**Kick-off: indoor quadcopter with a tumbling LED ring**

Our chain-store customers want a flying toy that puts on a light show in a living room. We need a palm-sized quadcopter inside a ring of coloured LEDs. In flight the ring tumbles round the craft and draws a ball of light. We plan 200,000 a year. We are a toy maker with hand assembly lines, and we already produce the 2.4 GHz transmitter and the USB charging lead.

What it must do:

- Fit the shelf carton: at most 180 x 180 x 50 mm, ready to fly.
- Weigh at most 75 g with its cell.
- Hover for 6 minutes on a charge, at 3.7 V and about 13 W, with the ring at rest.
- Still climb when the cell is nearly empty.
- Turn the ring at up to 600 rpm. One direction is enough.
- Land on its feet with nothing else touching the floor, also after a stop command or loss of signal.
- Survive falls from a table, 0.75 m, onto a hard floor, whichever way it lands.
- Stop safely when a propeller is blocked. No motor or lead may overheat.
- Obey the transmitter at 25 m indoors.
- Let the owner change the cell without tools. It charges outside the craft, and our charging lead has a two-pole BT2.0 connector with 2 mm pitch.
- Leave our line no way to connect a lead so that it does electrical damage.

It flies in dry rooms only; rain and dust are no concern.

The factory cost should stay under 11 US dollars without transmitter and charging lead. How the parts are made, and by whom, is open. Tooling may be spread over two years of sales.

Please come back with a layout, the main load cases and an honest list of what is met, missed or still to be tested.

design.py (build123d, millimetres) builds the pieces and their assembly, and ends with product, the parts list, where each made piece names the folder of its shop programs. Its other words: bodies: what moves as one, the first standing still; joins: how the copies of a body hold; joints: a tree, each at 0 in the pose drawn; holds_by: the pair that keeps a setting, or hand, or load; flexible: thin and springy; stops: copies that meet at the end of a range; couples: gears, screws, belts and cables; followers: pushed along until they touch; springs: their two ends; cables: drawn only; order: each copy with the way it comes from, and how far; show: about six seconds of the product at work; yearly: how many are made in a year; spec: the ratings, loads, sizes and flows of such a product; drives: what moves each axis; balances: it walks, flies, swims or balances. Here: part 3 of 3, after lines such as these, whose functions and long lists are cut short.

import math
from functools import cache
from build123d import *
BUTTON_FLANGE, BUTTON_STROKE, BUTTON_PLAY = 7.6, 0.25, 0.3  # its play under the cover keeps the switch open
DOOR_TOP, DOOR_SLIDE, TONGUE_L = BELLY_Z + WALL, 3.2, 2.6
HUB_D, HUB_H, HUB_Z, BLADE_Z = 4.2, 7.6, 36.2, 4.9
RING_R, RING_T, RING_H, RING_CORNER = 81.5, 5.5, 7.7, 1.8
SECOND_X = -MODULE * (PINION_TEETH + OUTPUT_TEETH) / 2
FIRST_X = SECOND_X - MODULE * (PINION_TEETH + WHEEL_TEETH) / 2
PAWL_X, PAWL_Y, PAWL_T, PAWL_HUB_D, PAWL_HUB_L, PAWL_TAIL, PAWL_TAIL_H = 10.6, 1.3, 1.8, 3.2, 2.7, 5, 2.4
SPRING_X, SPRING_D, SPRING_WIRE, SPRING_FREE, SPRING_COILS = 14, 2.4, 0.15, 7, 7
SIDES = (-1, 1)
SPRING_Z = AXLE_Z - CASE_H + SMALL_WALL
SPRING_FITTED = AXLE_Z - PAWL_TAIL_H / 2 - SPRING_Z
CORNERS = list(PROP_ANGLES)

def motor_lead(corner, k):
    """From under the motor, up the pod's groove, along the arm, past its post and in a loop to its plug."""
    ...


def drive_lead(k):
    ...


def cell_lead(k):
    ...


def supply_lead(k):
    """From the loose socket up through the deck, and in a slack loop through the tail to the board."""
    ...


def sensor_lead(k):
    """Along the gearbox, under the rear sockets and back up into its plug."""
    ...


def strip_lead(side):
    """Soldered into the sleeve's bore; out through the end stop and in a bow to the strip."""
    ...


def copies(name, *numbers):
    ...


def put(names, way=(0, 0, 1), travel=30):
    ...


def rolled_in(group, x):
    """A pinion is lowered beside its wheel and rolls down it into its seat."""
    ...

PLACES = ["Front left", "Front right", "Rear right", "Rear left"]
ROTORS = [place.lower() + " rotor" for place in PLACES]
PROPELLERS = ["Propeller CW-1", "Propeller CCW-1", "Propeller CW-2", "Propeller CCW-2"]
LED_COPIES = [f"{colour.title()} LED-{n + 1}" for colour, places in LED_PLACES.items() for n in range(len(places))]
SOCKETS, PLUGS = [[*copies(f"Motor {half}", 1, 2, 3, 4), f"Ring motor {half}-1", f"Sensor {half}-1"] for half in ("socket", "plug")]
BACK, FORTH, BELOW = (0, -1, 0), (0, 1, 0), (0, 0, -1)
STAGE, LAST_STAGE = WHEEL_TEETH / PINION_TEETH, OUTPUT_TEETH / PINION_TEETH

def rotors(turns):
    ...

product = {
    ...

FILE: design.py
    "couples": [{"follows": "second gear", "drive": "ring", "ratio": -LAST_STAGE, "between": ["Compound gear-2", "Output gear-1"]},
                {"follows": "first gear", "drive": "second gear", "ratio": -STAGE, "between": ["Compound gear-1", "Compound gear-2"]},
                {"follows": "ring motor", "drive": "first gear", "ratio": -STAGE, "between": ["Motor pinion-1", "Compound gear-1"]}],
    "followers": [{"joint": "pawl", "between": ["Pawl-1", "Output gear-1"], "toward": -1}],
    "springs": [{"copy": "Pawl spring-1", "from": ["frame", [SPRING_X, PAWL_Y, SPRING_Z]], "to": ["pawl", [SPRING_X, PAWL_Y, SPRING_Z + SPRING_FITTED]]}],
    # At 3.7 V a lift motor takes 1.7 A and gives 0.95 mN m at 26500 rpm, which lifts 25 g; at 3.3 V it lifts 21 g. Hovering takes 17.5 g and 1.1 A.
    # The ring motor gives 0.37 mN m at 0.6 A and 1.1 stalled, through 40.5 to 1 at 70 per cent; air, bushes, brushes and pawl take 6 mN m.
    # Of that only the air's 1.3 mN m pitches the body (1.1 g a rotor); the controller runs the ring up and down over 1.5 s, which takes 1.1 mN m more.
    "drives": [*[{"joint": name, "by": [f"Lift motor can-{k + 1}", f"Lift motor shaft-{k + 1}"], "rated": 0.00095, "peak": 0.0026, "speed": 159000} for k, name in enumerate(ROTORS)],
               {"joint": "ring", "by": ["Ring motor can-1", "Ring motor shaft-1"], "rated": 0.01, "peak": 0.03, "speed": 3600}],
    # VBAT: 3.7 V, 3.7 A hovering and 7.6 A at full throttle, from the cell's protection board by its plug, socket and two leads of AWG 22 to the flight board.
    #   All of it passes shunt R13, which amplifier U6 reads at 0.2 V an ampere.
    #   Lift motors: 1.7 A each, low-side MOSFETs Q1 to Q4 with free-wheeling diodes, sockets J1 to J4 with plus on pole 1, two leads of AWG 28 through each arm.
    #     The four switch on in turn, so each one's current is a step in the shunt's reading. The controller ramps each motor, holds it under 2 A,
    #     and cuts all four when one is blocked: the cell and its plug never give over 8.8 A.
    #   Ring motor: 0.6 A, resettable fuse F2 of 1 A, bridge of MOSFETs Q6 to Q9 with a pin for each gate, pulsed at 64 kHz, four-pole socket J5, two leads; the potentiometer shows a jam.
    #   LED strip: 0.16 A, resettable fuse F1, MOSFET Q5, two brushes, two slip rings, two sleeves, two leads.
    # 3 V: 60 mA from regulator U5 for controller U1, radio U2, inertial sensor U3, barometer U4 and, while the controller is awake, amplifier U6 and the potentiometer (MOSFET Q10, socket J7, three leads).
    # The power button wakes or stops the controller. On landing, a stop command or loss of signal it runs the ring back onto its level stop, by the potentiometer, and brakes it there.
    # With the controller off, resistors at the gates keep the lift motors and the strip off and the ring's brake on.
    # Boards, motors and cell are bought with their leads and connectors fitted and polarity-tested; only the strip's leads are soldered on the line.
    "cables": [*[motor_lead(c, k) for c in CORNERS for k in (0, 1)], *[lead(k) for lead in (drive_lead, cell_lead, supply_lead) for k in (0, 1)],
               *[sensor_lead(k) for k in range(3)], *[strip_lead(side) for side in SIDES]],

    "order": [
        {"put": ["Lower shell-1"]}, put("Gear carrier-1"), put("Pawl spring-1"),
        {"group": "pawl", "steps": [{"put": ["Pin-3"]}, put("Pawl-1", FORTH, 10)]}, put("@pawl"),
        {"group": "axle", "steps": [  # slip rings, collars and strip leads are soldered to the sleeves before any plastic is near
            {"put": ["Output gear-1"]}, put("Axle core-1", FORTH, 80),
            {"group": "left sleeve", "steps": [{"put": ["Axle sleeve-1"]}, put("Slip ring-1", BACK, 70), put("Collar-1", BACK, 60)]}, put("@left sleeve", BACK, 70),
            {"group": "right sleeve", "steps": [
                {"put": ["Axle sleeve-2"]}, put("Slip ring-2", FORTH, 70), put("Collar-2", FORTH, 60),
                {"group": "sensor", "steps": [{"put": ["Sensor board-1"]}, put(["Potentiometer body-1", "Potentiometer rotor-1"], BACK, 10)]}, put("@sensor", BACK, 10)]},
            put("@right sleeve", FORTH, 70)]}, put("@axle"),
        {"group": "second stage", "steps": [{"put": ["Pin-2"]}, put("Compound gear-2", FORTH, 10)]}, rolled_in("@second stage", SECOND_X),
        {"group": "first stage", "steps": [{"put": ["Pin-1"]}, put("Compound gear-1", FORTH, 10)]}, rolled_in("@first stage", FIRST_X),
        {"group": "ring motor", "steps": [{"put": ["Ring motor can-1", "Ring motor shaft-1"]}, put("Motor pinion-1", BACK, 10)]}, {"put": ["@ring motor"], "path": [[0, 2.2, 0], [0, 0, 25]]},
        put("Gear cap-1"), put(copies("Screw", 5, 6, 7)),
        *[step for k, place in enumerate(PLACES) for step in (
            {"group": place.lower() + " pod", "steps": [{"put": [f"{place} arm-1"]}, put([f"Lift motor can-{k + 1}", f"Lift motor shaft-{k + 1}"], BELOW), put(f"{place} leg-1", BELOW)]},
            put(f"@{place.lower()} pod"))],
        {"group": "board", "steps": [{"put": ["Flight board-1"]}, put("Barometer-1"), put(["Switch body-1", "Switch stem-1"]), put("Barometer foam-1"), put("Aerial-1"), put([*copies("Brush", 1, 2), *SOCKETS], BELOW)]},
        put("@board"), put("Battery socket-1"),  # the socket's leads are soldered to the board beforehand; it drops through the deck
        put(copies("Screw", 8, 9)), put([*copies("Motor plug", 1, 2), "Ring motor plug-1"], (-1, 0, 0), 20), put([*copies("Motor plug", 3, 4), "Sensor plug-1"], (1, 0, 0), 20),
        put("Upper shell-1"), put(copies("Screw", 1, 2, 3, 4), BELOW),
        put("Power button-1"), put("Top cover-1"),
        {"group": "rim", "steps": [{"put": ["Ring channel-1"]}, put(["LED strip-1", *LED_COPIES])]}, put("@rim", BELOW, 40), put("Ring cover-1", travel=40), put(copies("Screw", 10, 11, 12, 13), BELOW),
        put(PROPELLERS, travel=10), put("Cell pad-1", BELOW), put("Cell-1", BELOW), {"put": ["Battery plug-1"], "path": [[0, -3.2, 0], [0, 0, -15]]},
        {"put": ["Battery door-1"], "path": [[DOOR_SLIDE, 0, 0], [0, 0, -20]]},
    ],
    "show": [{"move": {"switch": BUTTON_STROKE}, "seconds": 0.3}, {"light": True, "move": {"switch": 0}, "seconds": 0.3}, {"move": rotors(3), "seconds": 1.2, "steady": True},
             {"move": {**rotors(9), "ring": 360}, "seconds": 2.4, "steady": True}, {"move": {**rotors(15), "ring": 720}, "seconds": 1.8, "steady": True}],
    "spec": {"size": [2 * RING_R, 2 * RING_R, HUB_Z + HUB_H], "grams": 61, "volts": 3.7, "watts": 13.6, "run_hours": 0.1},
}
